Hand-over after the visit to the training-line supplier

The customer builds mechatronics training lines for technical colleges. For one station they need a pneumatic pick and place unit: two straight movements, one across and one up and down, and a two-finger gripper. They take 200 a year. Learners must be able to see how it works.

**The job**
- Pieces are round aluminium, 26 to 30 mm across and 100 mm tall, standing on end; payload 0.2 kg.
- The line fixes the two places 150 mm apart. The customer can make a rest for a piece, to a height we give.
- Lift at least 70 mm; both slides run at 200 mm/s.
- The controller stands elsewhere. It must know whether a piece is waiting and when each slide is at an end.

**What it meets**
- Air at 6 bar through a 6 mm hose; 24 V DC, 5 W at most; a 25-pin D-sub cable.
- The colleges' own fixtures clamp with M6 nuts for 8 mm slots, in rows 40 mm apart.

**Where it stands**
- Loose on a classroom bench, with no drilling. A 10 N push at the top of the frame must not tip it.
- Within 600 x 300 mm, hoses included, and under a shelf at 580 mm.
- One person carries it: 8 kg at most.

**Stop**
- After a stop neither slide may push, the piece stays gripped and a raised load stays up. Nothing restarts without a fresh press of reset.

**Money and shop**
- Aim for 1,500 euro in parts and labour.
- We are a small-batch machine shop. There is no budget for moulds or dies, and we cannot grind hardened shafts. One fitter builds each unit with hand tools.

# The design

**What the job asks of the structure**

The piece weighs 0.2 kg. I estimate 1.2 kg for everything that lifts and 2.4 kg for everything that traverses, piece included. These weights are small. The worst loads come when a cylinder stalls against something, so I size for that.

**1. A post at one side**

A gantry on two posts would sag less, but its second post would stand beside the outer place, where learners reach in, and adds parts. I use one post and let the horizontal slide reach out from it, 95 to 245 mm from the post's centre.

- The base is a T-slot profile, 330 x 200 x 16, with five 8 mm slots 40 mm apart. A solid steel plate of that size would weigh 8.3 kg, more than the whole unit may. Rubber feet stand 364 x 234 between centres, on four flat arms that reach out under the base's corners. Feet under the corners themselves, 304 x 174, would let 11 N at the top tip the unit.
- The post is a 60 x 30 slotted profile, 400 long, on an 8 mm foot plate. Everything on it clamps with T-nuts, so heights can be set without drilling.
- At the inner place the piece stands on the foot plate, which reaches 17.5 mm in front of the piece's centre. A plate 11 mm shorter would leave a 30 mm piece overhanging by 8.5 mm, easily knocked over. The outer rest must therefore be 8 mm high, because the lift has one lower end.

**2. Traverse: open rods and a plain cylinder**

A bought guided slide would hide the mechanism and cost more. I use two hardened rods in ball bushes, with a round cylinder between them.

- Rod size: at full reach each rod carries 12 N, 221 mm from the block. A 10 mm rod sags 12 x 221³ / (3 x 206,000 x 491) = 0.43 mm. An 8 mm rod would sag 1.04 mm.
- Cylinder: bore 16, stroke 150. Reaching 200 mm/s within 10 mm takes 2.4 kg x 2 m/s² = 5 N plus friction. The cylinder gives 121 N out and 104 N back.
- End stops: the slide brings ½ x 2.4 x 0.2² = 0.05 J; the built-in cushions take 0.15 J. No separate shock absorbers are needed.
- The cylinder runs across the front of the post. Starting it beyond the post's right side would add 40 mm and leave at most about 15 mm of the 600.
- The piston rod passes through a 7 mm hole in the yoke for its 6 mm thread. Two nuts lock it where the guides put it, so it does not fight them.

**3. Lift: the cylinder sits inside its guide block**

Standing the cylinder on top of the 57 mm block would bring its hoses to about 590 mm, above the shelf. A 34 mm notch in the block takes the cylinder instead, and a 13 mm plate underneath holds its nose thread.

- Bore 20, stroke 80, with 12 mm rods. It must raise 12 N and gives 158 N. Stopping brings 0.024 J; the cushions take 0.2 J.
- Pushing down is the dangerous direction. At 3.5 bar above the piston, and with 0.4 bar kept below it, the cylinder pushes with 0.35 x 314 - 0.04 x 264 = 99 N; with the 11 N spring that must replace the lower pressure, 110 - 11 gives the same. Less 12 N of carriage weight, a front traverse bush sees 87 / 2 x 277 / 43 = 280 N, against 370 N allowed. The full 6 bar would exceed that, so the down line has a regulator.
- If the traverse stalls at the claw tips with the lift down, a lower lift bush sees 60 x 287 / 28 = 620 N, which I estimate at 1.2 times its static rating. With the lift up it is 450 N. The controller may traverse only with the lift up. The customer programs it and has yet to agree to this; otherwise both traverse lines need regulators at 4.5 bar, which bring the 620 N down to 0.45 x 201 / 2 x 287 / 28 = 464 N.

**4. Gripping round pieces**

The gripper needs hardened levers and a ball guide, which we cannot grind, so it is bought: bore 20, 5 mm of travel per jaw. We make only the fingers.

- Each finger has two claws at 45 degrees. The four faces centre any round piece from 25 to 31 mm.
- Each finger presses with about 42 N, or 30 N on each face. At a friction of 0.2, four faces hold 24 N; the piece weighs 2 N.

**5. Stopping without dropping**

- Each slide has a spring-centred 5/3 valve that vents both chambers when its coils are off. A closed-centre valve would hold position but leave trapped pressure that can still push.
- A back-pressure valve keeps 0.4 bar under the lift piston: 0.04 x 264 = 10.6 N against 10 to 12 N of weight. Seal friction holds the rest, but only until this air leaks away, so a spring must take over (see the trade-offs).
- The gripper's two-coil 5/2 valve keeps its last state, so the piece stays held.
- The stop button has two contacts. One drops a force-guided relay in the coils' return; the other opens that return itself. Only a fresh press of reset pulls the relay in again, and only while all coil outputs are off, so it starts nothing.
- The throttles meter air going in, so the first stroke after venting is no faster than the others.

**6. Hoses, cables and signals**

- The 6 mm hose plugs in at the post's foot, where a pull has little leverage.
- The three valves sit on one drilled manifold behind the post. Six 4 mm hoses loop over to the slides in a tied bundle.
- Four reed switches report the slides' ends. A fibre sensor in a base slot looks up at 45 degrees to the waiting piece.
- Wires land on 23 terminals on the post's side. A harness runs from there to a boxed board with the D-sub socket.

**How it is made at 200 a year**

- Base and post: sawn from extruded 6063 profile and tapped from below.
- Blocks, plates, arms, fingers and manifold: milled from 6061 bar and anodised. Paired guide bores are cut in one clamping.
- Bush spacers and the cylinder's nose nut: turned.
- Box and sensor guard: laser-cut 5052 sheet; only the box is bent.
- Interface board: etched FR4, with its parts soldered on.
- Cylinders, gripper, rods, bushes, valves, sensors and terminals: bought.

**Order of assembly and service**

1. Slide the two foot nuts into the base, then screw the arms under it and glue on the rubber feet. Screw the foot plate to the post and clamp it to the base. Drop the T-nuts in, lowest first; spring balls hold them.
2. Fit the mounting plate, then the complete traverse slide.
3. Screw the lift block to the yoke through its open notch, before the cylinder fills it.
4. Add the lift cylinder on its plate, then the tool plate with the gripper. Drop the rods in from above.
5. Lock the lift piston rod last, with the slide raised. Fit the fingers.
6. Fit manifold, valves, box, terminals and sensor, then hoses and cables. Test at 2 bar, then at 6.

For service, the fingers come off with two screws each and the valves lift off singly.

**Check against the brief**

- Pieces 26 to 30 mm: met. A 30 mm piece has only 0.9 mm clear at each open claw, so the rest must be set carefully.
- 100 mm tall: met, with about 23 mm gripped and 3 mm clear above.
- Payload 0.2 kg: met by the working above.
- Places 150 mm apart: met by the stroke. Rod sag leans the claw tips about 0.7 mm toward the post at the outer end; setting the rest takes this up.
- Lift: met, 80 mm.
- 200 mm/s: to be tested; the throttles set it.
- Signals, air hose, D-sub and M6 slots: met.
- Learners can see how it works: met; the rods, cylinders and yoke of the slides stand in the open.
- Power: met. Three coils at 21 mA plus 100 mA make 3.9 W; the second relay must keep to the other 1.1 W.
- Space: about 545 x 272 x 533 mm over the feet and the slides' travel, with the hoses as they hang when the lift is down. To be tested with the lift up and the traverse at both ends, where the free hose loops bulge further.
- Mass: estimated at 6.2 to 7.2 kg, to be weighed. Another 0.8 kg would still pass.
- Tipping: to be tested. With the centre of mass about 110 mm inside the feet, it takes 61 x 110 / 433 = 15 N. Without the arms it would be 80 mm and 59 x 80 / 427 = 11 N, a thin margin. The arms cost depth: 245 + 27 = 272 mm.
- Stop and reset: not met yet, because of the sinking lift and the welded relay below; to be tested once both are cured. I estimate 10 mm of coasting.
- Cost: not costed. Catalogue units, stock profile and the absence of moulds serve it, but parts and labour have to be priced against the 1,500 euro before release.
- One fitter with hand tools: not shown. Ball bushes, dowels, standoffs and clinch nuts are pressed in; their forces have to be worked out to see whether a hand press will do.

Trade-offs I accept, save where a change is named:
- Left without air, the lift sinks slowly as the trapped pressure leaks away. A stop cuts it off from air too, so an 11 N constant-force spring must carry its 10 to 12 N in place of the back-pressure valve; such springs vary by about a tenth, so friction must hold up to 12 - 9.9 = 2.1 N, which is to be measured, and the spring's place and life have to be worked out.
- Reset works only once about three seconds have passed since the stop button was released. If the relay welds, the second contact stops the coils only while the button stays latched. Releasing it could then restart the slides, so a second force-guided relay must sit in series, with reset blocked while either is stuck; 5 - 3.9 = 1.1 W is left for its coil. Its reset circuit and its room on the board have to be worked out. The model that follows still lacks this relay and the spring, and it may not be released without both.
- The relay's pin layout must be checked against its data sheet before boards are ordered.

design.py (build123d, millimetres) builds the pieces and their assembly, and ends with product, the parts list, where each made piece names the folder of its shop programs. Its other words: bodies: what moves as one, the first standing still; joins: how the copies of a body hold; joints: a tree, each at 0 in the pose drawn; stops: copies that meet at the end of a range; loops: pins that close a linkage; cables: drawn only; order: each copy with the way it comes from, and how far; show: about six seconds of the product at work; along: threaded on before the wire is fixed; in_place: wound, tied or threaded where it sits; yearly: how many are made in a year; spec: the ratings, loads, sizes and flows of such a product; drives: what moves each axis; tools: tool points with their payload. Part 1 of 3:

FILE: design.py
"""Pneumatic pick and place unit: two rod-guided slides and a lever gripper on a profile column."""
import math
from typing import NamedTuple

from build123d import *


# ---------------------------------------------------------------- standards and fits
G18 = 9.728  # major diameter of G1/8
PITCH = {2.5: 0.45, 3: 0.5, 4: 0.7, 5: 0.8, 6: 1, 8: 1.25, G18: 0.907, 16: 1.5, 22: 1.5}
TAP_DRILL = {2.5: 2.05, 3: 2.5, 4: 3.3, 5: 4.2, 6: 5, G18: 8.8, 16: 14.5, 22: 20.5}
CLEARANCE = {2.5: 2.9, 3: 3.4, 4: 4.5, 5: 5.5, 6: 6.6}
COUNTERBORE = {2.5: 4.8, 4: 8, 5: 9.5}
COUNTERSINK = {4: 9.2, 6: 13.7}
CAP_HEAD = {2.5: (4.5, 2), 3: (5.5, 2.5), 4: (7, 3), 5: (8.5, 4), 6: (10, 5)}  # diameter, key
THREAD_L, PORT_L = {2.5: 7.5, 3: 5, 4: 10.5, 5: 14, G18: 8}, 6.5  # blind threads and M5 ports: the longest stud, the tap's lead and 0.5 or more
RUN_OUT = 2.5  # pitches of drilled hole under a thread
LEAD = 0.5  # lead-in chamfer
PLAY = 0.03  # off each running shaft
PRESS, BUSH_PRESS = 0.02, 0.04  # interference of dowels in reamed holes, and of bushes in bored seats

# ---------------------------------------------------------------- base, foot, column
RUBBER_D, RUBBER_H, RUBBER_OUT = 20, 3, 17  # outside the base's corners, both ways
BASE_L, BASE_W, BASE_T, BASE_PITCH, BASE_SLOTS = 330, 200, 16, 40, 5
BASE_SLOT = [(4, 0), (4, 3.5), (8, 3.5), (8, 8), (5, 12)]  # half width, depth: slot 8 for M6 nuts
EDGE_SLOT = [(1.6, 0), (1.6, 3), (3, 3), (3, 6)]
BASE_VOID = (16, 9)
ARM_W, ARM_T, ARM_AT = 20, 6, (BASE_PITCH / 2, 1.5 * BASE_PITCH)  # between the rubber feet and the base, screwed into the floors of the slots
BASE_TOP = RUBBER_H + ARM_T + BASE_T
ARM_HOLES = [(a * math.sqrt(2), 0, 0) for a in ARM_AT]  # along the diagonal from the base's corner
FOOT_SLOT_LINE = 3.5 * BASE_PITCH  # the base slot that holds the foot
COLUMN_W, COLUMN_D, COLUMN_H, COLUMN_X, COLUMN_Y = 60, 30, 400, 284, 125
COLUMN_SLOT = [(3.1, 0), (3.1, 2.5), (7.5, 2.5), (7.5, 5), (3, 9.5)]  # slot 6 for M4 and M5 nuts
CELLS = (-COLUMN_D / 2, COLUMN_D / 2)
COLUMN_LEFT, COLUMN_RIGHT = COLUMN_X - COLUMN_W / 2, COLUMN_X + COLUMN_W / 2
COLUMN_FRONT, COLUMN_BACK = COLUMN_Y - COLUMN_D / 2, COLUMN_Y + COLUMN_D / 2
FOOT_X, FOOT_Y, FOOT_T = (-116, 34), (-60, 47), 8
FOOT_SLOTS, FOOT_SLOT_Y, FOOT_SLOT_W = (-79, -39), (-28, 24), 6.6
FOOT_SPARES = [(x, y, FOOT_T) for x in (-10, 10) for y in (-25, 25)]
FOOT_SCREWS = [(x, 0, 0) for x in CELLS]
CORE_THREAD = 20
NUT_GAP, NUT_BALL = 1, 3.5  # a spring ball bears on the slot's floor, so a T-nut stays where it is put


# ---------------------------------------------------------------- bought cylinders: threads, eyes and ports to ISO 6432
class Cyl(NamedTuple):
    bore: float
    stroke: float
    out: float
    tube: float
    head: float
    nose: float  # thread of nose and tail
    nose_l: float
    tail_l: float
    tail_w: float
    front: float  # collar lengths
    rear: float
    port: float
    port_flat: float
    port_depth: float
    rod: float
    rod_l: float  # from the piston's face


# Both are ordered with an extended rod, Z also with a short nose. Their cushions take 0.15 and 0.2 J; at 200 mm/s X brings 0.05 J and Z 0.025.
X_CYL = Cyl(16, 150, 36, 17.46, 20, 16, 16, 17, 12, 10, 10, 5, 9, 5, 6, 225)
Z_CYL = Cyl(20, 80, 80, 21.3, 28, 22, 12.5, 20, 16, 17, 14, G18, 12, 7, 8, 160)
SPIGOT, RELIEF_W, RELIEF_DEPTH = 7, 2.65, 1.15
ROLL_GROOVE = (0.8, 2.15, 0.7)  # start, width, depth on the spigot
CAVITY_GAP, CAVITY_FLOOR = 1, 2
PISTON_L, CUSHION_L, PISTON_THREAD = 20, 2, 10  # the piston's length is over its cushions
ROD_THREAD, ROD_FLATS = 21, (22, 27)  # from the rod's end

# ---------------------------------------------------------------- X slide
AXIS_Z = 364
MOUNT_T, MOUNT_Z = 10, (-95, 39)
X_BLOCK_L, X_BLOCK_T, X_BLOCK_H, X_BLOCK_X = 72, 35, 78, 260
X_WEB, X_NOTCH, X_NOTCH_R = 14, 28, 4.2
AXIS_Y = COLUMN_FRONT - MOUNT_T - X_BLOCK_T / 2
X_ROD_D, X_ROD_L, X_RODS, X_SEAT = 10, 257, (-28, 28), 5
X_BUSH_D, X_BUSH_L, SPACER_L = 17, 26, 17  # KH1026
SPACER_D, SPACER_BORE = 16.8, 12
X_BORE_L = 2 * X_BUSH_L + SPACER_L
NOSE_RECESS, NOSE_RECESS_L, NOSE_PLAY = 26, 3, 0.1
NOSE_NUT_D, NOSE_NUT_T, NOSE_NUT_PIN = 24, 5, 2
NOSE_NUT_HOLES = [(x, 0, NOSE_NUT_T) for x in (-10, 10)]
HEAD_SINK, X_BLOCK_SINK = 5.5, 7
X_BLOCK_SCREWS = [(X_WEB / 2, -X_BLOCK_T / 2, z) for z in (-14, 14)]
X_BLOCK_DOWELS = [(46, X_BLOCK_T / 2, z) for z in X_RODS]
KEEP_SCREWS = [(0, y, z) for y in (-10, 10) for z in (-34, 34)]
X_BLOCK_SHIFT = X_BLOCK_X - COLUMN_X
MOUNT_SCREWS = [(x, -MOUNT_T, z) for z in (-81, -52) for x in CELLS]
MOUNT_THREADS = [(x + X_BLOCK_SHIFT, -MOUNT_T, z) for x, _, z in X_BLOCK_SCREWS]
MOUNT_DOWELS = [(x + X_BLOCK_SHIFT, -MOUNT_T, z) for x, _, z in X_BLOCK_DOWELS]
DOWEL_D, DOWEL_L = 4, 10
PLATE_W, YOKE_T = 43, 14
COUPLING_SINK, X_COUPLING_D, FLOAT = 7, 18, 1  # the piston rod finds its line in an oversize hole, and two nuts lock it there

# ---------------------------------------------------------------- Z slide
Z_AXIS_X, Z_SHOULDER = 153, 354
Z_BLOCK_X, Z_BLOCK_W, Z_BLOCK_H, Z_PLATE_T = (-16, 26), 86, 57, 13
Z_NOTCH, Z_NOTCH_FLOOR = 34, 16
Z_ROD_D, Z_ROD_L, Z_RODS, Z_SEAT = 12, 223, (-29, 29), 6
Z_BUSH_D, Z_BUSH_L = 19, 28  # KH1228
Z_PLATE_SCREWS = [(x, y, 0) for x in (-11.5, 11.5) for y in (-38, 38)]
Z_PLATE_DOWELS = [(19, y, 0) for y in Z_RODS]  # keep the cylinder between the bushes, and both faces flush on the yoke
Z_CROSS_SCREWS = [(Z_BLOCK_X[0], y, -Z_PLATE_T / 2) for y in (-17, 17)]
NOSE_LOCK, NOSE_LOCK_L = (Z_BLOCK_X[1], 0, -Z_PLATE_T / 2), 12  # locks the cylinder with its ports to the left
Z_SPARE, Z_SPARE_D, Z_SPARE_L = (17, -Z_BLOCK_W / 2, 30), 3, 5
YOKE_X, YOKE_RISE = Z_AXIS_X + Z_BLOCK_X[1], AXIS_Z - Z_SHOULDER
YOKE_SCREWS = [(Z_NOTCH_FLOOR, y, 26) for y in (-11.5, 11.5)]  # driven through the Z block's notch before the cylinder is in it
YOKE_DOWELS = [(0, y, 0) for y in (-16, 16)]
YOKE_THREADS = [(0, y, z - YOKE_RISE) for _, y, z in Z_CROSS_SCREWS + YOKE_SCREWS]
Z_BLOCK_DOWELS = [(Z_BLOCK_X[1], y, z + YOKE_RISE) for _, y, z in YOKE_DOWELS]
TOOL_Z, TOOL_T = 217, 15
SQUARE_NUT, SQUARE_NUT_T = 13, 4  # DIN 562 M8
NUT_POCKET = (23, SQUARE_NUT + FLOAT, 4.5)  # length, width, radius: over the gripper the nut floats but cannot turn

# ---------------------------------------------------------------- bought gripper of size 20: depths are from its top face
GRIP_T, GRIP_W, GRIP_H = 26, 42, 50
GRIP_BORE, GRIP_ROOF, GRIP_FLOOR, GRIP_ROD, GRIP_STROKE = 20, 7.5, 25, 12, 5
GRIP_PISTON_L, GRIP_BOSS, GRIP_BOSS_L, GRIP_STOP = 8, 15, 1.5, 8
TONGUE_T, TONGUE_L, CROSS_PIN, CROSS_PIN_L = 2.4, 8, 2.5, 6.8
LEVER_SLOT, LEVER_SLOT_TOP = 10, 34
PIVOT_Y, PIVOT_DEPTH, PIVOT_D, PIVOT_L = 14, 43, 3, 24
CROSS_PIN_AT = GRIP_FLOOR - PIVOT_DEPTH - GRIP_STROKE / 2
GRIP_ROD_END = CROSS_PIN_AT - 3
HUB_D, HUB_W, FORK_L, FORK_ROOT, TIP_ARM, TIP_D, TIP_T = 7, 9.8, 16.5, 13.5, 14.2, 4, 3
FORK_FACE = TONGUE_T / 2 + 0.1
SWING = math.degrees(math.atan(GRIP_STROKE / 2 / PIVOT_Y))
JAW_STROKE = 2 * TIP_ARM * math.sin(math.radians(SWING))
TIP_Y, TIP_DEPTH = PIVOT_Y + JAW_STROKE / 2, PIVOT_DEPTH + TIP_ARM * math.cos(math.radians(SWING))
SWITCH_GROOVE = 3.5
GRIP_SCREWS, GRIP_THREAD = [(-8, 15.5, 0), (8, -15.5, 0)], 12
GRIP_DOWELS, GRIP_DOWEL_D, GRIP_DOWEL_L = [(9.5, 10.5, 0), (-9.5, -10.5, 0)], 3, 8
GRIP_PORTS, GRIP_AIRWAY, GRIP_AIRWAY_L = [(-2, GRIP_W / 2, -9), (-5, GRIP_W / 2, -24)], 1.5, 14
GRIP_SIDE_HOLES = [(x, -GRIP_W / 2, -21) for x in (-8, 8)]
PIVOT_LOCKS, PIVOT_LOCK_L = (-9, 9), (GRIP_W - PIVOT_D) / 2 - PIVOT_Y
GUIDE_L, GUIDE_T, GUIDE_WEB, CHANNEL_W = 50, 8, 3, 10.4
GUIDE_SCREWS, GUIDE_SINK = [(x, y, 0) for x in (-9.7, 9.7) for y in (-9, 9)], 2.8
WINDOW_W, WINDOW_L = 5, 6
TRACK_X, TRACK_DROP, BALL_D = 5.1, 5.6, 2.5
JAW_T, SLIDER_Y, SLIDER_H, POST_Y, POST_L, POST_R = 10, (7, 24), 4.8, (13, 21), 24.4, 0.8
POCKET_L, POCKET_W, POCKET_DEPTH, POCKET_R = 5.8, TIP_D + PLAY, 6.5, 1.25

# ---------------------------------------------------------------- fingers
FINGER_DROP = 3.4  # from the ball tracks to the finger's top
FINGER_W, FINGER_Y, FINGER_H, APRON_T, APRON_H, FINGER_SLOT = 36, 35, 22, 4, 32, JAW_T + 0.1
FINGER_BACK = FINGER_Y - APRON_T  # the apron is a plate under the same two screws
CLAW_AT, CLAW_W, CLAW_T, CLAW_H, CLAW_TIP = 12.5, 12, 3.5, 49, 1.2
FINGER_SCREWS = [(0, FINGER_Y, z) for z in (-6, -16)]
JAW_THREADS = [(0, POST_Y[1], z - FINGER_DROP) for _, _, z in FINGER_SCREWS]

# ---------------------------------------------------------------- valves
VALVE_PLATE_X, VALVE_PLATE_Z, SIDE_PLATE_T = (-46, 26), (-62, 26), 8
MANIFOLD_X, MANIFOLD_TOP, MANIFOLD_W, MANIFOLD_L, MANIFOLD_H = 300, 388, 50, 48, 26
VALVE_ROWS, VALVE_PORT_PITCH, VALVE_PORT_D = (7, 19.5, 32), 8, 3  # Z, X, gripper
VALVE_PORTS = [(k * VALVE_PORT_PITCH, 0, 0) for k in range(-2, 3)]
VALVE_W, VALVE_H, COIL_L, VALVE_SCREW_X = 10.5, 19, 21, 21.5
BEAD_RING, BEAD_D, GASKET_WEB = 5, 1.5, 0.6  # each valve comes with a moulded gasket, a bead round each port
GASKET_GROOVE, GASKET_SEAT = 7, 1.15  # in the valve: squeezed 23 %, filled 77 %
GALLERY_D, GALLERY_L, GALLERY_DROP = 5, 44, 9
GALLERIES = [(k * VALVE_PORT_PITCH, MANIFOLD_L, -GALLERY_DROP) for k in (-2, 0, 2)]  # exhaust, supply, exhaust: G1/8
OUTLETS = [(k * VALVE_PORT_PITCH, y, -MANIFOLD_H) for y in VALVE_ROWS for k in (-1, 1)]
VALVE_SCREWS = [(x, y, 0) for y in VALVE_ROWS for x in (-VALVE_SCREW_X, VALVE_SCREW_X)]
MANIFOLD_SCREWS, MANIFOLD_SINK = [(x, 0, -19) for x in (-18, 18)], 4.4
VALVE_PLATE_SCREWS = [(x + COLUMN_X - MANIFOLD_X, 0, z) for z in (-52, 16) for x in CELLS]
COILS = [(y, turn) for turn in (0, 180) for y in VALVE_ROWS]
FITTING_L, FITTING_FLOOR, SOCKET_FLOOR = 16, 3, 8
LINE_VALVE_W, LINE_VALVE_L = 11, 14  # regulator and counterbalance valve in the two Z outlets
SUPPLY_D, INLET_Z, INLET_D, INLET_LEG, INLET_EYE, INLET_EYE_T = 6, 51, 12, 20, 11, 5  # the bench's hose plugs in at the column's foot, where its pull tips nothing

# ---------------------------------------------------------------- box, terminals, sensor
BOX_W, BOX_D, BOX_H, BOX_Z, SHEET_T, BEND_R = 70, 46, 104, 201, 1.52, 1.6
CHASSIS_W, CHASSIS_D, LIP, COVER_GAP = 66, BOX_D - SHEET_T, 16, 0.5
LIP_W, LOOSE_HOLE = 62, 3.7  # M3 holes with room for the scatter of the bends
COVER_SCREWS = [(x, z) for z in (-43, 43) for x in (-20, 20)]
BOX_X = COLUMN_LEFT + BOX_W / 2
BOX_SCREWS = [(x + COLUMN_X - BOX_X, z) for z in (-18, 18) for x in CELLS]
BOARD_W, BOARD_Y, BOARD_T, STANDOFF_D, STANDOFF_L, CLINCH_HOLE = 60, (-36, 49), 1.6, 5.4, 8, 4.2
BOARD_HOLES = [(x, y) for x in (-25, 25) for y in (-30, 30)]
DSUB_RISE, DSUB_CUTOUT, DSUB_POSTS = 6.3, (42.5, 11.4), (-23.5, 23.5)  # D-sub 25, DIN 41652 rear mounting: the plug's shell enters the wall
DSUB_Y, DSUB_LOCK_Y = STANDOFF_L + BOARD_T + DSUB_RISE, BOX_H / 2 - SHEET_T - 9.52
GROMMET_AT, GROMMET_HOLE = (15, 31), 12
FIELD_SOCKET_AT, FIELD_ROW, FIELD_PLUG_H = (0, 20), 22, 9  # JST PHD, 2 x 12 at 2 mm
FIELD_PLUG = (FIELD_ROW + 2.5, 4.4)
STRIP_Y, STRIP_Z, STRIP_PLATE_Y, STRIP_PLATE_Z = 130, 220, (-20, 9.5), (-94, 86)
TERMINALS, TERMINAL_W, TERMINAL_L, TERMINAL_H, TERMINAL_ENTRY, END_CLAMP_W = 23, 5.2, 22, 31, 16, 9
COIL_TERMINAL, SWITCH_TERMINAL = 3, 15  # the first of each kind
TERMINAL_ZS = [(k - (TERMINALS - 1) / 2) * TERMINAL_W for k in range(TERMINALS)]
RAIL_L, RAIL_SCREWS = 140, [(0, 0, z) for z in (-55, 55)]  # 15 mm top hat, EN 60715
STRIP_SCREWS = [(0, COLUMN_Y - STRIP_Y, z) for z in (-84, 78)]
AMP_L, AMP_W, AMP_H, AMP_Z, AMP_SCREWS = 25, 26, 56, 96, (-13, 13)
AMP_PLUG_X, AMP_PLUG_H = -18, 14
AMP_ADJUSTERS = [(x, -AMP_W / 2, z) for x, z in ((-3, -16), (-3, 12), (-22, 6))]
GUARD_W, GUARD_H, GUARD_T, GUARD_R = 28, 58, 2.28, 2
PICK_X = Z_AXIS_X + X_CYL.out - X_CYL.stroke  # work of 30 x 100 stands here on the user's fixture, level with the foot plate under the stroke's other end
# The fibre's tip lies in the slot abreast of it and leans toward it: its beam meets the work 42 above the base, 62 away
FIBRE_HEAD_L, FIBRE_LOCK_X, LENS_AT, LENS_D, LENS_LEAN = PICK_X + 7, 5, (PICK_X, 1.5, -1.8), 3, 45
HOSE_D, CABLE_D, WIRE_D, HARNESS_D, CORE_D, SLEEVE_D = 4, 2.8, 1.5, 1.3, 1.1, 6.5
SADDLE_Z, SADDLE_T, SADDLE_WAYS = 386, 5, (-9, -6, 6, 9)  # takes the pull of the switch cables off the terminals
SWITCH_L, SWITCH_W, SWITCH_H = 24, 6, 7
ELBOW_RISE, ELBOW_L = 8, 20
BANJO = {5: (10, 14, 22), G18: (14, 10, 20)}  # by port: diameter, height of the hose's axis, reach of its socket

UP, DOWN = (Align.CENTER, Align.CENTER, Align.MIN), (Align.CENTER, Align.CENTER, Align.MAX)
EX, EY, EZ = Vector(1, 0, 0), Vector(0, 1, 0), Vector(0, 0, 1)


# ================================================================ features
def span(size):
    return -size / 2, size / 2


def block(x, y, z, mode=Mode.ADD):
    with Locations((sum(x) / 2, sum(y) / 2, sum(z) / 2)):
        Box(x[1] - x[0], y[1] - y[0], z[1] - z[0], mode=mode)


def facing(normal, point):
    return Location(Plane(origin=point, z_dir=normal))


def on(normal, points):
    """The mouths of holes in a face that looks along normal."""
    return Locations(*[facing(normal, p) for p in points])


def level(points, x=None, y=None, z=None):
    """The same pattern on another face."""
    return [tuple(old if new is None else new for old, new in zip(p, (x, y, z))) for p in points]


def lead_in(d, size=LEAD):
    Cone(d / 2, d / 2 + size, size, align=DOWN, mode=Mode.SUBTRACT)


def bored(d, depth, lead=0):
    Cylinder(d / 2, depth, align=DOWN, mode=Mode.SUBTRACT)
    if lead:
        lead_in(d, lead)


def drilled(d, depth):
    bored(d, depth)
    with Locations((0, 0, -depth)):
        Cone(0, d / 2, 0.3 * d, align=DOWN, mode=Mode.SUBTRACT)


def tapped(m, depth):
    drilled(TAP_DRILL[m], depth + RUN_OUT * PITCH[m])
    bored(m, depth)


def reamed(d, depth):
    drilled(round(d - 0.2, 1), depth + 1)
    bored(d, depth, 0.3)


def counterbored(m, sink, through):
    bored(CLEARANCE[m], through)
    bored(COUNTERBORE[m], sink)


def countersunk(m, through):
    bored(CLEARANCE[m], through, (COUNTERSINK[m] - CLEARANCE[m]) / 2)


def outline(points, plane=Plane.XZ):
    with BuildSketch(plane) as sketch:
        with BuildLine():
            Polyline(*points, close=True)
        make_face()
    return sketch.sketch


def hexagon(flats, z):
    with BuildSketch(Plane.XY.offset(z)) as sketch:
        RegularPolygon(flats / 2, 6, major_radius=False)
    return sketch.sketch


def groove(r, start, width, depth):
    return [(r, start), (r - depth, start), (r - depth, start + width), (r, start + width)]


def both_sides(half):
    return [*half, *((-a, b) for a, b in reversed(half))]


# ================================================================ frame
def make_base():
    slot, edge_slot = outline(both_sides(BASE_SLOT), Plane.XY), outline(both_sides(EDGE_SLOT), Plane.XY)
    with BuildPart() as part:
        with BuildSketch(Plane.YZ) as section:
            RectangleRounded(BASE_W, BASE_T, 2)
            with Locations((0, BASE_T / 2)), GridLocations(BASE_PITCH, 0, BASE_SLOTS, 1):
                add(slot, rotation=180, mode=Mode.SUBTRACT)
            with PolarLocations(BASE_W / 2, 2):
                add(edge_slot, rotation=90, mode=Mode.SUBTRACT)
            chamfer([v for v in section.vertices() if v.Y > BASE_T / 2 - 0.1 and abs(v.X) < BASE_W / 2 - 5], 0.8)
            with GridLocations(BASE_PITCH, 0, BASE_SLOTS - 1, 1):
                RectangleRounded(*BASE_VOID, 2, mode=Mode.SUBTRACT)
        extrude(amount=BASE_L, dir=EX)
        with on(-EZ, [(x, y, -BASE_T / 2) for a in ARM_AT for x in (a, BASE_L - a) for y in (a - BASE_W / 2, BASE_W / 2 - a)]):
            bored(4, BASE_T - BASE_SLOT[-1][1])
    return part.part


def make_column():
    slot = outline(both_sides(COLUMN_SLOT), Plane.XY)
    void = outline(both_sides([(5, -12.5), (5, -9), (9.5, -4.5), (9.5, 4.5), (5, 9), (5, 12.5)]), Plane.XY)
    with BuildPart() as part:
        with BuildSketch():
            RectangleRounded(COLUMN_W, COLUMN_D, 2)
            with Locations(*[(x, 0) for x in CELLS]):
                Circle(TAP_DRILL[6] / 2, mode=Mode.SUBTRACT)
                with PolarLocations(COLUMN_D / 2, 2, 90):
                    add(slot, rotation=90, mode=Mode.SUBTRACT)
            with PolarLocations(COLUMN_W / 2, 2):
                add(slot, rotation=90, mode=Mode.SUBTRACT)
            add(void, mode=Mode.SUBTRACT)
        extrude(amount=COLUMN_H, dir=EZ)
        with on(-EZ, FOOT_SCREWS):
            bored(6, CORE_THREAD)
    return part.part


def make_foot_plate():
    with BuildPart() as part:
        block(FOOT_X, FOOT_Y, (0, FOOT_T))
        with BuildSketch():
            with Locations(*[(x, sum(FOOT_SLOT_Y) / 2) for x in FOOT_SLOTS]):
                SlotCenterToCenter(FOOT_SLOT_Y[1] - FOOT_SLOT_Y[0], FOOT_SLOT_W, rotation=90)
        extrude(amount=FOOT_T, mode=Mode.SUBTRACT)
        with on(EZ, FOOT_SPARES):
            bored(CLEARANCE[6], FOOT_T)
        with on(-EZ, FOOT_SCREWS):
            countersunk(6, FOOT_T)
    return part.part


def make_foot_arm():
    """A flat bar along x; the base's corner is at x = 0 and the rubber foot outside it."""
    foot, far = -RUBBER_OUT * math.sqrt(2), ARM_HOLES[-1][0]
    with BuildPart() as part:
        with BuildSketch():
            with Locations(((foot + far) / 2, 0)):
                SlotCenterToCenter(far - foot, ARM_W)
        extrude(amount=ARM_T)
        with on(-EZ, ARM_HOLES):
            countersunk(4, ARM_T)
    return part.part


def make_mount_plate():
    with BuildPart() as part:
        block(span(COLUMN_W), (-MOUNT_T, 0), MOUNT_Z)
        with on(-EY, MOUNT_SCREWS):
            counterbored(5, HEAD_SINK, MOUNT_T)
        with on(-EY, MOUNT_THREADS):
            bored(5, MOUNT_T)
        with on(-EY, MOUNT_DOWELS):
            reamed(DOWEL_D - PRESS, DOWEL_L / 2)
    return part.part


# ================================================================ slides
def make_x_block():
    with BuildPart() as part:
        block((0, X_BLOCK_L), span(X_BLOCK_T), span(X_BLOCK_H))
        block((X_WEB, X_BLOCK_L), span(X_BLOCK_T), span(X_NOTCH), Mode.SUBTRACT)
        fillet(part.edges().filter_by(Axis.Y).group_by(Axis.X)[1], X_NOTCH_R)
        with on(-EX, [(0, 0, z) for z in X_RODS]):
            bored(X_BUSH_D, X_BORE_L, 0.3)
            bored(X_ROD_D + 1, X_BLOCK_L)
        with on(-EX, [(0, 0, 0)]):
            bored(X_CYL.nose + NOSE_PLAY, X_WEB)
            bored(NOSE_RECESS, NOSE_RECESS_L)
        with on(-EX, KEEP_SCREWS):
            tapped(4, THREAD_L[4])
        with on(-EY, X_BLOCK_SCREWS):
            counterbored(5, X_BLOCK_SINK, X_BLOCK_T)
        with on(EY, X_BLOCK_DOWELS):
            reamed(DOWEL_D + PRESS, DOWEL_L / 2 + 0.5)
    return part.part


def make_bush_spacer():
    with BuildPart() as part:
        Cylinder(SPACER_D / 2, SPACER_L, align=UP)
        chamfer(part.edges().filter_by(GeomType.CIRCLE), LEAD)
        Hole(SPACER_BORE / 2)
    return part.part


def make_nose_nut():
    with BuildPart() as part:
        Cylinder(NOSE_NUT_D / 2, NOSE_NUT_T, align=UP)
        chamfer(part.edges().sort_by(Axis.Z)[-1], LEAD)
        Hole(X_CYL.nose / 2)
        with on(EZ, NOSE_NUT_HOLES):  # for a pin spanner
            bored(NOSE_NUT_PIN, NOSE_NUT_T)
    return part.part


def make_yoke():
    with BuildPart() as part:
        block((0, YOKE_T), span(PLATE_W), span(X_BLOCK_H))
        with on(EX, [(YOKE_T, 0, z) for z in X_RODS]):
            bored(X_ROD_D, X_SEAT, LEAD)
        with on(-EX, [(0, 0, z) for z in X_RODS]):
            counterbored(5, HEAD_SINK, YOKE_T)
        with on(-EX, [(0, 0, 0)]):
            bored(X_COUPLING_D, COUPLING_SINK)
            bored(X_CYL.rod + FLOAT, YOKE_T)
        with on(-EX, YOKE_THREADS):
            bored(5, YOKE_T)
        with on(-EX, YOKE_DOWELS):
            reamed(DOWEL_D - PRESS, DOWEL_L / 2)
    return part.part


def make_z_block():
    with BuildPart() as part:
        block(Z_BLOCK_X, span(Z_BLOCK_W), (0, Z_BLOCK_H))
        block((Z_BLOCK_X[0], Z_NOTCH_FLOOR), span(Z_NOTCH), (0, Z_BLOCK_H), Mode.SUBTRACT)
        with on(-EZ, [(0, y, 0) for y in Z_RODS]):
            bored(Z_BUSH_D, 2 * Z_BUSH_L, LEAD)
            bored(Z_ROD_D + 2, Z_BLOCK_H)
        with on(-EZ, Z_PLATE_SCREWS):
            tapped(4, THREAD_L[4])
        with on(-EZ, Z_PLATE_DOWELS):
            reamed(DOWEL_D + PRESS, DOWEL_L / 2 + 0.5)
        with on(-EX, YOKE_SCREWS):
            counterbored(5, HEAD_SINK, Z_BLOCK_X[1] - Z_NOTCH_FLOOR)
        with on(EX, Z_BLOCK_DOWELS):
            reamed(DOWEL_D + PRESS, DOWEL_L / 2 + 0.5)
        with on(-EY, [Z_SPARE]):
            drilled(Z_SPARE_D, Z_SPARE_L)
    return part.part


def make_z_plate():
    with BuildPart() as part:
        block(Z_BLOCK_X, span(Z_BLOCK_W), (-Z_PLATE_T, 0))
        bored(Z_CYL.nose, Z_PLATE_T)
        with on(EZ, [(0, y, 0) for y in Z_RODS]):
            bored(Z_ROD_D + 1, Z_PLATE_T)
        with on(EZ, Z_PLATE_SCREWS):
            bored(CLEARANCE[4], Z_PLATE_T)
        with on(EZ, Z_PLATE_DOWELS):
            reamed(DOWEL_D - PRESS, DOWEL_L / 2)
        with on(-EX, Z_CROSS_SCREWS):
            counterbored(5, HEAD_SINK, Z_BLOCK_X[1] - Z_BLOCK_X[0])
        with on(EX, [NOSE_LOCK]):
            bored(5, Z_BLOCK_X[1])
    return part.part


def make_tool_plate():
    with BuildPart() as part:
        block(span(PLATE_W), span(Z_BLOCK_W), (0, TOOL_T))
        with on(EZ, [(0, y, TOOL_T) for y in Z_RODS]):
            bored(Z_ROD_D, Z_SEAT, LEAD)
        with on(-EZ, [(0, y, 0) for y in Z_RODS]):
            counterbored(5, HEAD_SINK, TOOL_T)
        with BuildSketch():
            RectangleRounded(*NUT_POCKET)
        extrude(amount=COUPLING_SINK, mode=Mode.SUBTRACT)
        with on(-EZ, [(0, 0, 0)]):
            bored(Z_CYL.rod + FLOAT, TOOL_T)
        with on(-EZ, GRIP_SCREWS):
            bored(CLEARANCE[4], TOOL_T)
        with on(-EZ, GRIP_DOWELS):
            reamed(GRIP_DOWEL_D - PRESS, GRIP_DOWEL_L / 2)
    return part.part


# ================================================================ fingers
def claw_corners():
    """A claw stands at 45 degrees; its gripping face comes first."""
    return [(CLAW_AT + (t + w) * math.sqrt(0.5), CLAW_AT + (t - w) * math.sqrt(0.5))
            for t, w in ((-CLAW_T / 2, -CLAW_W / 2), (-CLAW_T / 2, CLAW_W / 2), (CLAW_T / 2, CLAW_W / 2), (CLAW_T / 2, -CLAW_W / 2))]


def finger_plan():
    x, y = claw_corners()[1]
    return [(0, x + y), *both_sides([(x, y), (FINGER_W / 2, y + FINGER_W / 2 - x), (FINGER_W / 2, FINGER_BACK)])]


def make_finger():
    with BuildPart() as part:
        extrude(outline(claw_corners(), Plane.XY), CLAW_H, dir=-EZ)
        chamfer(part.edges().group_by(Axis.Z)[0], CLAW_TIP)
        mirror(about=Plane.YZ)
        extrude(outline(finger_plan(), Plane.XY), FINGER_H, dir=-EZ)
        block(span(FINGER_W), (POST_Y[1], FINGER_BACK), (-FINGER_H, 0))
        block(span(FINGER_SLOT), (0, POST_Y[1]), (-FINGER_H, 0), Mode.SUBTRACT)
        with on(EY, level(FINGER_SCREWS, y=FINGER_BACK)):
            bored(CLEARANCE[4], FINGER_BACK - POST_Y[1])
    return part.part


def make_apron():
    with BuildPart() as part:
        block(span(FINGER_W), (FINGER_BACK, FINGER_Y), (-APRON_H, 0))
        with on(EY, FINGER_SCREWS):
            countersunk(4, APRON_T)
    return part.part


# ================================================================ valves and electrics
def make_valve_plate():
    with BuildPart() as part:
        block(VALVE_PLATE_X, (-SIDE_PLATE_T, 0), VALVE_PLATE_Z)
        with on(EY, VALVE_PLATE_SCREWS):
            counterbored(5, HEAD_SINK, SIDE_PLATE_T)
        with on(-EY, level(MANIFOLD_SCREWS, y=-SIDE_PLATE_T)):
            counterbored(4, MANIFOLD_SINK, SIDE_PLATE_T)
    return part.part


def make_manifold():
    with BuildPart() as part:
        block(span(MANIFOLD_W), (0, MANIFOLD_L), (-MANIFOLD_H, 0))
        with on(EY, GALLERIES):
            drilled(GALLERY_D, GALLERY_L)
            tapped(G18, THREAD_L[G18])
        with on(EZ, [(x, y, 0) for x, _, _ in GALLERIES for y in VALVE_ROWS]):
            drilled(VALVE_PORT_D, GALLERY_DROP)
        with on(-EZ, OUTLETS):
            bored(VALVE_PORT_D, MANIFOLD_H)
            tapped(5, PORT_L)
        with on(EZ, VALVE_SCREWS):
            tapped(2.5, THREAD_L[2.5])
        with on(-EY, MANIFOLD_SCREWS):
            tapped(4, THREAD_L[4])
    return part.part


def folded(points, plane):
    """The section of a sheet whose middle runs through the points."""
    with BuildLine() as path:
        FilletPolyline(*points, radius=BEND_R + SHEET_T / 2)
    with BuildSketch(plane) as sketch:
        trace(path.edges(), SHEET_T)
    return sketch.sketch


def make_box_chassis():
    y0, y1, z = SHEET_T / 2, CHASSIS_D - SHEET_T / 2, (BOX_H - SHEET_T) / 2
    lip = BOX_H / 2 - LIP
    with BuildPart() as part:
        extrude(folded([(y1, lip), (y1, z), (y0, z), (y0, -z), (y1, -z), (y1, -lip)], Plane.YZ), CHASSIS_W / 2, both=True)
        for x in ((-CHASSIS_W, -LIP_W / 2), (LIP_W / 2, CHASSIS_W)):  # the lips clear the cover's bends
            block(x, (CHASSIS_D - SHEET_T - BEND_R, BOX_D), span(BOX_H), Mode.SUBTRACT)
        with on(-EY, [(x, 0, z) for x, z in BOX_SCREWS]):
            bored(CLEARANCE[5], SHEET_T)
        with on(-EY, [(x, 0, z) for x, z in BOARD_HOLES]):
            bored(STANDOFF_D, SHEET_T)
        with on(-EY, [(x, CHASSIS_D - SHEET_T, z) for x, z in COVER_SCREWS]):
            bored(CLINCH_HOLE, SHEET_T)
        with BuildSketch(Plane.XY.offset(-BOX_H / 2)):
            with Locations((0, DSUB_Y)):
                RectangleRounded(*DSUB_CUTOUT, 2)
                SlotCenterToCenter(DSUB_POSTS[1] - DSUB_POSTS[0], LOOSE_HOLE)  # a notch for each jack post
            with Locations(GROMMET_AT):
                Circle(GROMMET_HOLE / 2)
        extrude(amount=SHEET_T, mode=Mode.SUBTRACT)
    return part.part


def make_box_cover():
    x, y = (BOX_W - SHEET_T) / 2, BOX_D - SHEET_T / 2
    with BuildPart() as part:
        extrude(folded([(x, COVER_GAP), (x, y), (-x, y), (-x, COVER_GAP)], Plane.XY), BOX_H / 2, both=True)
        with on(EY, [(x, BOX_D, z) for x, z in COVER_SCREWS]):
            bored(LOOSE_HOLE, SHEET_T)
    return part.part


def make_board():
    with BuildPart() as part:
        block(span(BOARD_W), BOARD_Y, (0, BOARD_T))
        with Locations(*BOARD_HOLES):
            Hole(LOOSE_HOLE / 2)
        with Locations(*[(x, DSUB_LOCK_Y) for x in DSUB_POSTS]):
            Hole(1.6)
    return part.part


def make_terminal_plate():
    with BuildPart() as part:
        block((-SIDE_PLATE_T, 0), STRIP_PLATE_Y, STRIP_PLATE_Z)
        with on(EX, STRIP_SCREWS):
            counterbored(5, HEAD_SINK, SIDE_PLATE_T)
        with on(EX, RAIL_SCREWS):
            bored(3, SIDE_PLATE_T)
    return part.part


def make_sensor_guard():
    with BuildPart() as part:
        with BuildSketch():
            RectangleRounded(GUARD_H, GUARD_W, GUARD_R)
            with Locations(*[(x, 0) for x in AMP_SCREWS]):
                Circle(CLEARANCE[4] / 2, mode=Mode.SUBTRACT)
        extrude(amount=GUARD_T)
    return part.part


# ================================================================ bought cylinders
def tube_length(c):
    return c.stroke + PISTON_L + 2 * SPIGOT


def head_section(c, stub, collar):
    """Threaded stub, collar, and the spigot that the tube is rolled onto."""
    n, h, s, end = c.nose / 2, c.head / 2, c.bore / 2, collar + SPIGOT
    rolled = groove(s, collar + ROLL_GROOVE[0], *ROLL_GROOVE[1:])
    return outline([(0, -stub), (n - 1, -stub), (n, 1 - stub), *groove(n, -RELIEF_W, RELIEF_W, RELIEF_DEPTH)[:3], (h - LEAD, 0), (h, LEAD),
                    (h, collar), (s, collar), *rolled, (s, end - LEAD), (s - LEAD, end), (0, end)])


def air_port(c, collar):
    with on(EZ, [(0, 0, collar + SPIGOT)]):
        bored(c.rod + 2 * CAVITY_GAP, collar + SPIGOT - CAVITY_FLOOR)
    block((c.port_flat, c.head), span(c.head), (0, collar), Mode.SUBTRACT)
    with on(EX, [(c.port_flat, 0, collar / 2)]):
        tapped(c.port, c.port_depth)


def front_head(c):
    with BuildPart() as part:
        revolve(head_section(c, c.nose_l, c.front), Axis.Z)
        with on(-EZ, [(0, 0, -c.nose_l)]):
            bored(c.rod + 4, 1)  # the wiper's recess
            bored(c.rod + PLAY, c.nose_l + c.front)
        air_port(c, c.front)
    return part.part


def rear_head(c):
    with BuildPart() as part:
        revolve(head_section(c, c.tail_l, c.rear), Axis.Z)
        air_port(c, c.rear)
        with PolarLocations(0, 2):
            block(span(c.head), (c.tail_w / 2, c.head), (-c.tail_l, 0), Mode.SUBTRACT)
        with on(EY, [(0, c.tail_w / 2, -c.tail_l / 2 - 1)]):
            bored(c.rod, c.tail_w)
    return part.part


def tube(c, bead=0.5):
    """With a bead rolled in at each end."""
    length, (start, width, _) = tube_length(c), ROLL_GROOVE
    end = [(0, 0), (0, start), (bead, start + 0.7), (bead, start + width - 0.7), (0, start + width)]
    wall = end + [(dip, length - z) for dip, z in reversed(end)]
    with BuildPart() as part:
        revolve(outline([(c.tube / 2 - dip, z) for dip, z in wall] + [(c.bore / 2 - dip, z) for dip, z in reversed(wall)]), Axis.Z)
    return part.part


def piston(c):
    with BuildPart() as part:
        Cylinder(c.bore / 2 - 1, PISTON_L, align=UP)
        with Locations((0, 0, CUSHION_L)):
            Cylinder((c.bore - PLAY) / 2, PISTON_L - 2 * CUSHION_L, align=UP)
        with on(-EZ, [(0, 0, 0)]):
            bored(c.rod, PISTON_THREAD)
    return part.part


def piston_rod(c):
    with BuildPart() as part:
        with Locations((0, 0, PISTON_THREAD)):
            Cylinder(c.rod / 2, c.rod_l + PISTON_THREAD, align=DOWN)
        chamfer(part.edges().sort_by(Axis.Z)[0], 0.8)
        with PolarLocations(0, 2):  # spanner flats
            block((c.rod / 2 - 0.5, c.rod), span(c.rod), [z - c.rod_l for z in ROD_FLATS], Mode.SUBTRACT)
    return part.part


def make_x_front_head():
    return front_head(X_CYL)


def make_z_front_head():
    return front_head(Z_CYL)


def make_x_rear_head():
    return rear_head(X_CYL)


def make_z_rear_head():
    return rear_head(Z_CYL)


def make_x_tube():
    return tube(X_CYL)


def make_z_tube():
    return tube(Z_CYL)


def make_x_piston():
    return piston(X_CYL)


def make_z_piston():
    return piston(Z_CYL)


def make_x_piston_rod():
    return piston_rod(X_CYL)


def make_z_piston_rod():
    return piston_rod(Z_CYL)


# ================================================================ bought gripper
def make_gripper_body():
    with BuildPart() as part:
        block(span(GRIP_T), span(GRIP_W), (-GRIP_H, 0))
        block(span(LEVER_SLOT), span(GRIP_W), (-GRIP_H, -LEVER_SLOT_TOP), Mode.SUBTRACT)
        block(span(SWITCH_GROOVE), (-GRIP_W / 2, SWITCH_GROOVE - GRIP_W / 2), (-GRIP_H, 0), Mode.SUBTRACT)
        with Locations((0, 0, -GRIP_ROOF)):
            bored(GRIP_BORE, GRIP_FLOOR - GRIP_ROOF)
            bored(GRIP_ROD, GRIP_H)
            Cylinder(GRIP_STOP / 2, GRIP_FLOOR - GRIP_ROOF - GRIP_BOSS_L - GRIP_PISTON_L - GRIP_STROKE, align=DOWN)
        with on(EZ, GRIP_SCREWS):
            tapped(4, GRIP_THREAD)
        with on(EZ, GRIP_DOWELS):
            reamed(GRIP_DOWEL_D + PRESS, GRIP_DOWEL_L / 2 + 0.5)
        with on(EY, GRIP_PORTS):
            tapped(5, PORT_L)
            drilled(GRIP_AIRWAY, GRIP_AIRWAY_L)
        with on(-EY, GRIP_SIDE_HOLES):
            tapped(3, THREAD_L[3])
        with on(-EZ, level(GUIDE_SCREWS, z=-GRIP_H)):
            tapped(2.5, THREAD_L[2.5])
        for side in (-1, 1):
            with on(EX, [(GRIP_T / 2, side * PIVOT_Y, -PIVOT_DEPTH)]):
                bored(PIVOT_D, GRIP_T, 0.3)
            with on(EY * side, [(x, side * GRIP_W / 2, -PIVOT_DEPTH) for x in PIVOT_LOCKS]):
                tapped(3, PIVOT_LOCK_L)
    return part.part


def make_gripper_piston():
    r, s, b, top = (GRIP_BORE - PLAY) / 2, (GRIP_ROD - PLAY) / 2, GRIP_BOSS / 2, GRIP_BOSS_L + GRIP_PISTON_L
    with BuildPart() as part:
        revolve(outline([(0, GRIP_ROD_END), (s, GRIP_ROD_END), (s, 0), (b, 0), (b, GRIP_BOSS_L), (r, GRIP_BOSS_L), (r, top), (0, top)]), Axis.Z)
        with PolarLocations(0, 2):
            block((TONGUE_T / 2, GRIP_ROD), span(GRIP_ROD), (GRIP_ROD_END, GRIP_ROD_END + TONGUE_L), Mode.SUBTRACT)
        with on(EX, [(TONGUE_T / 2, 0, CROSS_PIN_AT)]):
            bored(CROSS_PIN - PRESS, TONGUE_T)
    return part.part


def make_lever():
    """A bell crank about z: the fork points to -x, the round tip to -y."""
    arm = outline(both_sides([(2.6, 0), (1.1, -TIP_ARM)]), Plane.XY)
    with BuildPart() as part:
        Cylinder(HUB_D / 2, HUB_W)
        with BuildSketch(Plane.XY.offset(FORK_FACE)):
            Rectangle(FORK_L, HUB_D, align=(Align.MAX, Align.CENTER))
            with Locations((-FORK_L, 0)):
                SlotCenterToCenter(2 * (FORK_L - FORK_ROOT), CROSS_PIN + 0.05, mode=Mode.SUBTRACT)
        extrude(amount=HUB_W / 2 - FORK_FACE)
        with BuildSketch() as tip:
            Circle(HUB_D / 2)
            add(arm)
            with Locations((0, -TIP_ARM)):
                Circle(TIP_D / 2)
            fillet([v for v in tip.vertices() if 1 - TIP_ARM < v.Y < -1], 1.3)
        extrude(amount=TIP_T / 2, both=True)
        Hole((PIVOT_D + PLAY) / 2)
    return part.part


def ball_rows(y, z):
    with BuildSketch(Plane.XZ.offset(-y)) as sketch:
        with Locations((-TRACK_X, z), (TRACK_X, z)):
            Circle(BALL_D / 2)
    return sketch.sketch


def make_jaw_guide():
    with BuildPart() as part:
        block(span(GRIP_T), span(GUIDE_L), (-GUIDE_T, 0))
        block(span(CHANNEL_W), span(GUIDE_L), (-GUIDE_T, -GUIDE_WEB), Mode.SUBTRACT)
        extrude(ball_rows(0, -TRACK_DROP), GUIDE_L, both=True, mode=Mode.SUBTRACT)
        with BuildSketch():
            with PolarLocations(PIVOT_Y, 2, 90):
                SlotCenterToCenter(WINDOW_L, WINDOW_W)
        extrude(amount=-GUIDE_WEB, mode=Mode.SUBTRACT)
        with on(-EZ, level(GUIDE_SCREWS, z=-GUIDE_T)):
            counterbored(2.5, GUIDE_SINK, GUIDE_T)
    return part.part


def make_jaw():
    with BuildPart() as part:
        block(span(JAW_T), SLIDER_Y, span(SLIDER_H))
        block(span(JAW_T), POST_Y, (-POST_L, 0))
        fillet(part.edges().filter_by(Axis.X).group_by(Axis.Z)[1].sort_by(Axis.Y)[1:3], POST_R)
        extrude(ball_rows(SLIDER_Y[0], 0), SLIDER_Y[1] - SLIDER_Y[0], dir=EY)
        with BuildSketch(Plane.XY.offset(SLIDER_H / 2)):
            with Locations((0, TIP_Y)):
                RectangleRounded(POCKET_L, POCKET_W, POCKET_R)
        extrude(amount=-POCKET_DEPTH, mode=Mode.SUBTRACT)
        with on(EY, JAW_THREADS):
            bored(4, POST_Y[1] - POST_Y[0])
    return part.part


# ================================================================ other bought parts
def shank(d, length):
    r, tip = d / 2, 0.12 * d
    return [(0, -length), (r - tip, -length), (r, tip - length)]


def make_cap_screw(d, length):
    head, key = CAP_HEAD[d]
    with BuildPart() as part:
        revolve(outline([*shank(d, length), (d / 2, 0), (head / 2, 0), (head / 2, 0.9 * d), (0.45 * head, d), (0, d)]), Axis.Z)
        extrude(hexagon(key, d), -0.55 * d, mode=Mode.SUBTRACT)
    return part.part


def make_button_screw(d, length):
    with BuildPart() as part:
        with BuildSketch(Plane.XZ):
            with BuildLine():
                Polyline((0.4 * d, 0.55 * d), (0, 0.55 * d), *shank(d, length), (d / 2, 0), (0.95 * d, 0), (0.95 * d, 0.08 * d))
                RadiusArc((0.4 * d, 0.55 * d), (0.95 * d, 0.08 * d), d)
            make_face()
        revolve(axis=Axis.Z)
        extrude(hexagon(0.62 * d, 0.55 * d), -0.35 * d, mode=Mode.SUBTRACT)
    return part.part


def make_countersunk_screw(d, length):
    with BuildPart() as part:
        revolve(outline([*shank(d, length), (d / 2, -0.62 * d), (1.12 * d, 0), (0, 0)]), Axis.Z)
        extrude(hexagon(0.65 * d, 0), -0.4 * d, mode=Mode.SUBTRACT)
    return part.part


def make_set_screw(d, length):
    with BuildPart() as part:
        revolve(outline([*shank(d, length), (d / 2, 0), (0, 0)]), Axis.Z)
        extrude(hexagon(d / 2, 0), -d / 2, mode=Mode.SUBTRACT)
    return part.part


def make_thin_nut(d, flats):
    with BuildPart() as part:
        extrude(hexagon(flats, 0), d / 2)
        revolve(outline([(d / 2, 0), (flats / 2, 0), (flats / 2 + d / 3, d / 4), (flats / 2, d / 2), (d / 2, d / 2)]), Axis.Z, mode=Mode.INTERSECT)
    return part.part


def make_square_nut():
    with BuildPart() as part:
        Box(SQUARE_NUT, SQUARE_NUT, SQUARE_NUT_T, align=UP)
        Hole(Z_CYL.rod / 2)
    return part.part


def make_ring(bore, outside, length):
    with BuildPart() as part:
        Cylinder(outside / 2, length, align=UP)
        Hole(bore / 2)
    return part.part


def make_dowel(d, length):
    with BuildPart() as part:
        Cylinder(d / 2, length, align=UP)
        chamfer(part.edges().filter_by(GeomType.CIRCLE), d / 10)
    return part.part


def make_bush(bore, outside, length):
    with BuildPart() as part:
        Cylinder((outside + BUSH_PRESS) / 2, length, align=UP)
        Hole(bore / 2)
        chamfer(part.edges().filter_by(GeomType.CIRCLE), 0.2)
    return part.part


def make_guide_rod(d, length):
    # Sold to h6, and drawn with the running play off it
    with BuildPart() as part:
        Cylinder((d - PLAY) / 2, length, align=UP)
        chamfer(part.edges().filter_by(GeomType.CIRCLE), LEAD)
        with on(-EZ, [(0, 0, 0)]):
            tapped(5, THREAD_L[5])
    return part.part


def make_rubber_foot():
    with BuildPart() as part:
        Cone(0.42 * RUBBER_D, RUBBER_D / 2, RUBBER_H, align=DOWN)
    return part.part


def slot_section(slot, top):
    """What slides in a T-slot and bears under its lips; z = 0 is the profile's face."""
    (neck, _), (_, lip), (wide, _), (_, knee), (floor_w, floor) = slot
    return outline(both_sides([(neck - 0.15, top), (neck - 0.15, -lip), (wide - 1, -lip), (wide - 1, -knee), (floor_w, NUT_GAP - floor)]), Plane.YZ)


def make_t_nut(slot, m):
    with BuildPart() as part:
        extrude(slot_section(slot, -NUT_GAP), m + 1, dir=-EX)
        extrude(slot_section(slot, -NUT_GAP), m + 1 + NUT_BALL, dir=EX)
        with Locations((m + 1, 0, NUT_BALL / 2 - slot[-1][1])):
            Sphere(NUT_BALL / 2, rotation=(0, -90, 0))
        Hole(m / 2)
    return part.part


def make_fibre_head():
    beam = EZ.rotate(Axis.X, LENS_LEAN)
    with BuildPart() as part:
        extrude(slot_section(BASE_SLOT, 0), FIBRE_HEAD_L, dir=EX)
        with Locations((FIBRE_LOCK_X, 0)):
            Hole(2)
        with on(beam, [LENS_AT]):
            Cylinder(LENS_D / 2, 2 * LENS_D, align=UP, mode=Mode.SUBTRACT)
    return part.part


def make_throttle_stem(port):
    d, rise, _ = BANJO[port]
    low, high = rise - d / 2 + 1, rise + d / 2 - 1
    with BuildPart() as part:
        Cylinder(port / 2, 0.35 * d, align=DOWN)
        extrude(hexagon(d - 2, 0), low)
        Cylinder(d / 4, high, align=UP)
        extrude(hexagon(d - 3, high), 3)
        extrude(hexagon(5.5, high + 3), 2)
        Cylinder(1.5, high + 8, align=UP)
        with Locations((0, 0, high + 8)):
            Cylinder(4, 4, align=UP)
        chamfer(part.edges().sort_by(Axis.Z)[-1], 0.6)
        with Locations((0, 0, rise + 1)):
            bored(2.5, 2 * d)
        with on(EX, [(d, 0, rise)]):
            bored(2, d)
    return part.part


def hose_socket(reach):
    """A push-in socket along +x with its release ring."""
    revolve(outline([(0, 0), (0, 3.5), (5, 3.5), (7, 4.8), (reach - 3, 4.8), (reach - 3, 3.2), (reach - 1.5, 3.2), (reach - 1.5, 4.5), (reach, 4.5),
                     (reach, HOSE_D / 2), (SOCKET_FLOOR, HOSE_D / 2), (SOCKET_FLOOR, 0)], Plane.XY), Axis.X)
    with on(EX, [(reach, 0, 0)]):
        bored(2, reach)


def make_throttle_banjo(port):
    d, _, reach = BANJO[port]
    with BuildPart() as part:
        Cylinder(d / 2, d - 2)
        hose_socket(reach)
        Hole(d / 4)
    return part.part

def make_elbow():
    rise = ELBOW_RISE
    with BuildPart() as part:
        Cylinder(4.5, 9)
        extrude(hexagon(8, -rise), rise - 4.5)
        Cylinder(2.5, rise + 3.5, align=DOWN)
        Cylinder(2.5, 7, align=UP)  # the needle's slotted head
        block(span(5), span(0.8), (6, 7), Mode.SUBTRACT)
        hose_socket(ELBOW_L)
        with Locations((0, 0, 1)):
            bored(2.5, 2 * rise)
    return part.part


def fitting_section(port, hose, rise=0):
    """A stud under z = 0, and a push-in socket with its release ring."""
    r, top, floor = hose / 2 + 2.7, rise + FITTING_L, rise + FITTING_FLOOR
    return outline([(hose / 3, -4), (port / 2, -4), (port / 2, 0), (r, 0), (r, top - 3), (r - 1.5, top - 3), (r - 1.5, top - 1.5),
                    (r, top - 1.5), (r, top), (hose / 2, top), (hose / 2, floor), (hose / 3, floor)])


def make_fitting(port, hose):
    with BuildPart() as part:
        revolve(fitting_section(port, hose), Axis.Z)
    return part.part


def make_line_valve(bonnet):
    """A screw-in pressure valve; its spring bonnet swivels, and ends in a lock nut and a setting screw."""
    with BuildPart() as part:
        revolve(fitting_section(5, HOSE_D, LINE_VALVE_L), Axis.Z)
        block(span(LINE_VALVE_W), span(LINE_VALVE_W), (1, 1 + LINE_VALVE_L))
        with on(EX, [(LINE_VALVE_W / 2, 0, 1 + LINE_VALVE_L / 2)]):
            Cylinder(4.5, bonnet, align=UP)
            Cylinder(3, bonnet + 2, align=UP)
            Cylinder(1.5, bonnet + 5, align=UP)
        Hole(VALVE_PORT_D / 2)
    return part.part


def make_inlet():
    """A push-in elbow with a fixing eye, lying on z = 0."""
    corner = Vector(INLET_EYE, 0, INLET_D / 2)
    with BuildPart() as part:
        block((-4.5, INLET_EYE), span(9), (0, INLET_EYE_T))
        with Locations(corner):
            Box(INLET_D, INLET_D, INLET_D)
        for way in (EX, EY):
            with on(way, [corner]):
                Cylinder(INLET_D / 2 - 0.3, INLET_LEG, align=UP)
        for way in (EX, EY):
            with on(way, [corner + way * INLET_LEG]):
                bored(SUPPLY_D, INLET_LEG - SOCKET_FLOOR)
                bored(SUPPLY_D - 2, INLET_LEG + 2.5)
        Hole(CLEARANCE[4] / 2)
    return part.part


def make_silencer():
    with BuildPart() as part:
        Cylinder(G18 / 2, 5.5, align=DOWN)
        Cone(5.5, 4, 17, align=UP)
        extrude(hexagon(12, 0), 4)
        with Locations((0, 0, 14)):
            bored(5, 20)
    return part.part


def make_valve():
    with BuildPart() as part:
        Box(MANIFOLD_W, VALVE_W, VALVE_H, align=UP)
        with PolarLocations(VALVE_SCREW_X, 2):
            Hole(CLEARANCE[2.5] / 2)
        with on(-EZ, VALVE_PORTS):
            bored(VALVE_PORT_D, 5)
            bored(GASKET_GROOVE, GASKET_SEAT)
        Box(4 * VALVE_PORT_PITCH, GASKET_WEB, GASKET_SEAT, align=UP, mode=Mode.SUBTRACT)
    return part.part


def make_valve_gasket():
    with BuildPart() as part:
        with Locations(*VALVE_PORTS):
            Torus(BEAD_RING / 2, BEAD_D / 2, rotation=(0, 0, 90))
        with GridLocations(VALVE_PORT_PITCH, 0, len(VALVE_PORTS) - 1, 1):
            Box(VALVE_PORT_PITCH - BEAD_RING, GASKET_WEB, GASKET_WEB)
    return part.part


def make_coil():
    with BuildPart() as part:
        block((0, COIL_L), span(VALVE_W + 1.5), (0, VALVE_H))
        fillet(part.edges().filter_by(Axis.X), 1)
        with Locations((5, 0, VALVE_H)):  # manual override
            Cylinder(2, 1, align=UP)
        for side in (-1, 1):  # rivet heads, sunk in the flanks
            with on(EY * side, [(11, side * (VALVE_W + 1.5) / 2, VALVE_H / 2)]):
                bored(3.5, 0.8)
                Cylinder(1.2, 0.8, align=DOWN)
    return part.part


def make_switch():
    with BuildPart() as part:
        block((0, SWITCH_H), span(SWITCH_W), span(SWITCH_L))
        chamfer(part.edges().filter_by(Axis.Y).group_by(Axis.X)[-1], 1)
    return part.part


def make_switch_clamp(c):
    r = c.tube / 2
    with BuildPart() as part:
        Cylinder(r + 0.8, 8)
        block((r - 2, r + SWITCH_H + 2), span(SWITCH_W + 7), span(13))
        fillet(part.edges().filter_by(Axis.Z).group_by(Axis.X)[-1], 2)
        with on(EX, [(r + SWITCH_H + 2, 0, 0)]):  # tensioning screw
            Cylinder(2.5, 1.5, align=UP)
        with Locations((0, 0, -3.8), (0, 0, 3.8)):  # grooves between the holder's ribs
            block((r + SWITCH_H + 1, r + SWITCH_H + 2), span(SWITCH_W + 7), span(1.4), Mode.SUBTRACT)
        block((0, r + SWITCH_H), span(SWITCH_W), span(SWITCH_L), Mode.SUBTRACT)
        Hole(r)
    return part.part


def make_rail():
    with BuildPart() as part:
        extrude(outline(both_sides([(5.25, 0), (5.25, 4.5), (7.5, 4.5), (7.5, 5.5), (4.25, 5.5), (4.25, 1)]), Plane.YX), RAIL_L / 2, both=True)
        with on(-EX, RAIL_SCREWS):
            bored(CLEARANCE[3], 1)
    return part.part


def make_terminal(height=TERMINAL_H, width=TERMINAL_W, wired=True):
    half = TERMINAL_L / 2
    with BuildPart() as part:
        extrude(outline(both_sides([(7.5, 5.5), (7.5, 4.5), (6.8, 4.5), (6.8, 2.5), (half, 2.5), (half, height - 7), (half - 3, height - 5), (half - 3, height)]),
                        Plane.YX), width / 2 - 0.1, both=True)
        with on(EX, [(height, y, 0) for y in (-4.5, 4.5)]):
            bored(3.6, 4)
        if wired:
            for side in (-1, 1):
                with on(EY * side, [(TERMINAL_ENTRY, side * half, 0)]):
                    bored(3.4, 2)
    return part.part


def make_amplifier():
    with BuildPart() as part:
        block((-AMP_L, 0), span(AMP_W), span(AMP_H))
        fillet(part.edges().filter_by(Axis.X), 1.5)
        with on(EX, [(0, 0, z) for z in AMP_SCREWS]):
            bored(CLEARANCE[4], AMP_L)
    return part.part


def make_adjuster():
    with BuildPart() as part:
        Cylinder(2.2, 2, align=UP)
        block(span(5), span(0.7), (1.2, 2), Mode.SUBTRACT)
    return part.part


def make_plug(length, width, height):
    with BuildPart() as part:
        Box(length, width, height, align=UP)
        block(span(3), (0, width / 2 + 0.8), (0, height))  # key
    return part.part


def make_field_socket():
    with BuildPart() as part:
        Box(FIELD_ROW + 4, 6, 6.5, align=UP)
        block(*map(span, FIELD_PLUG), (1.5, 7), Mode.SUBTRACT)
        block(span(3), (0, 4), (1.5, 7), Mode.SUBTRACT)
    return part.part


def make_dsub():
    """The flange's face is z = 0, the shell points to +z and the board lies at -y."""
    with BuildPart() as part:
        block(span(53), span(2 * DSUB_RISE), (-12, 0))
        with BuildSketch() as shell:
            Trapezoid(39, 8, 80, rotation=180)
            fillet(shell.vertices(), 2)
            for y, count in ((1.4, 13), (-1.4, 12)):
                with Locations((0, y)), GridLocations(2.77, 0, count, 1):
                    Circle(0.55, mode=Mode.SUBTRACT)
        extrude(amount=6)
        with Locations(*[(x, 0) for x in DSUB_POSTS]):
            bored(3, 6)
    return part.part


def make_jack_post():
    with BuildPart() as part:
        Cylinder(1.5, 6, align=DOWN)
        extrude(hexagon(5, 0), 4.5)
        with Locations((0, 0, 4.5)):
            bored(3, 3.5)
    return part.part


def make_grommet():
    r = GROMMET_HOLE / 2
    with BuildPart() as part:
        revolve(outline([(r - 1.3, -1.5), (r + 2, -1.5), *groove(r + 2, 0, SHEET_T, 2), (r + 2, SHEET_T + 1.5), (r - 1.3, SHEET_T + 1.5)]), Axis.Z)
    return part.part


def make_clinch_nut():
    with BuildPart() as part:
        Cylinder(3.15, 1.5, align=UP)
        Cylinder(CLINCH_HOLE / 2, 0.9, align=DOWN)
        Hole(1.5)
    return part.part
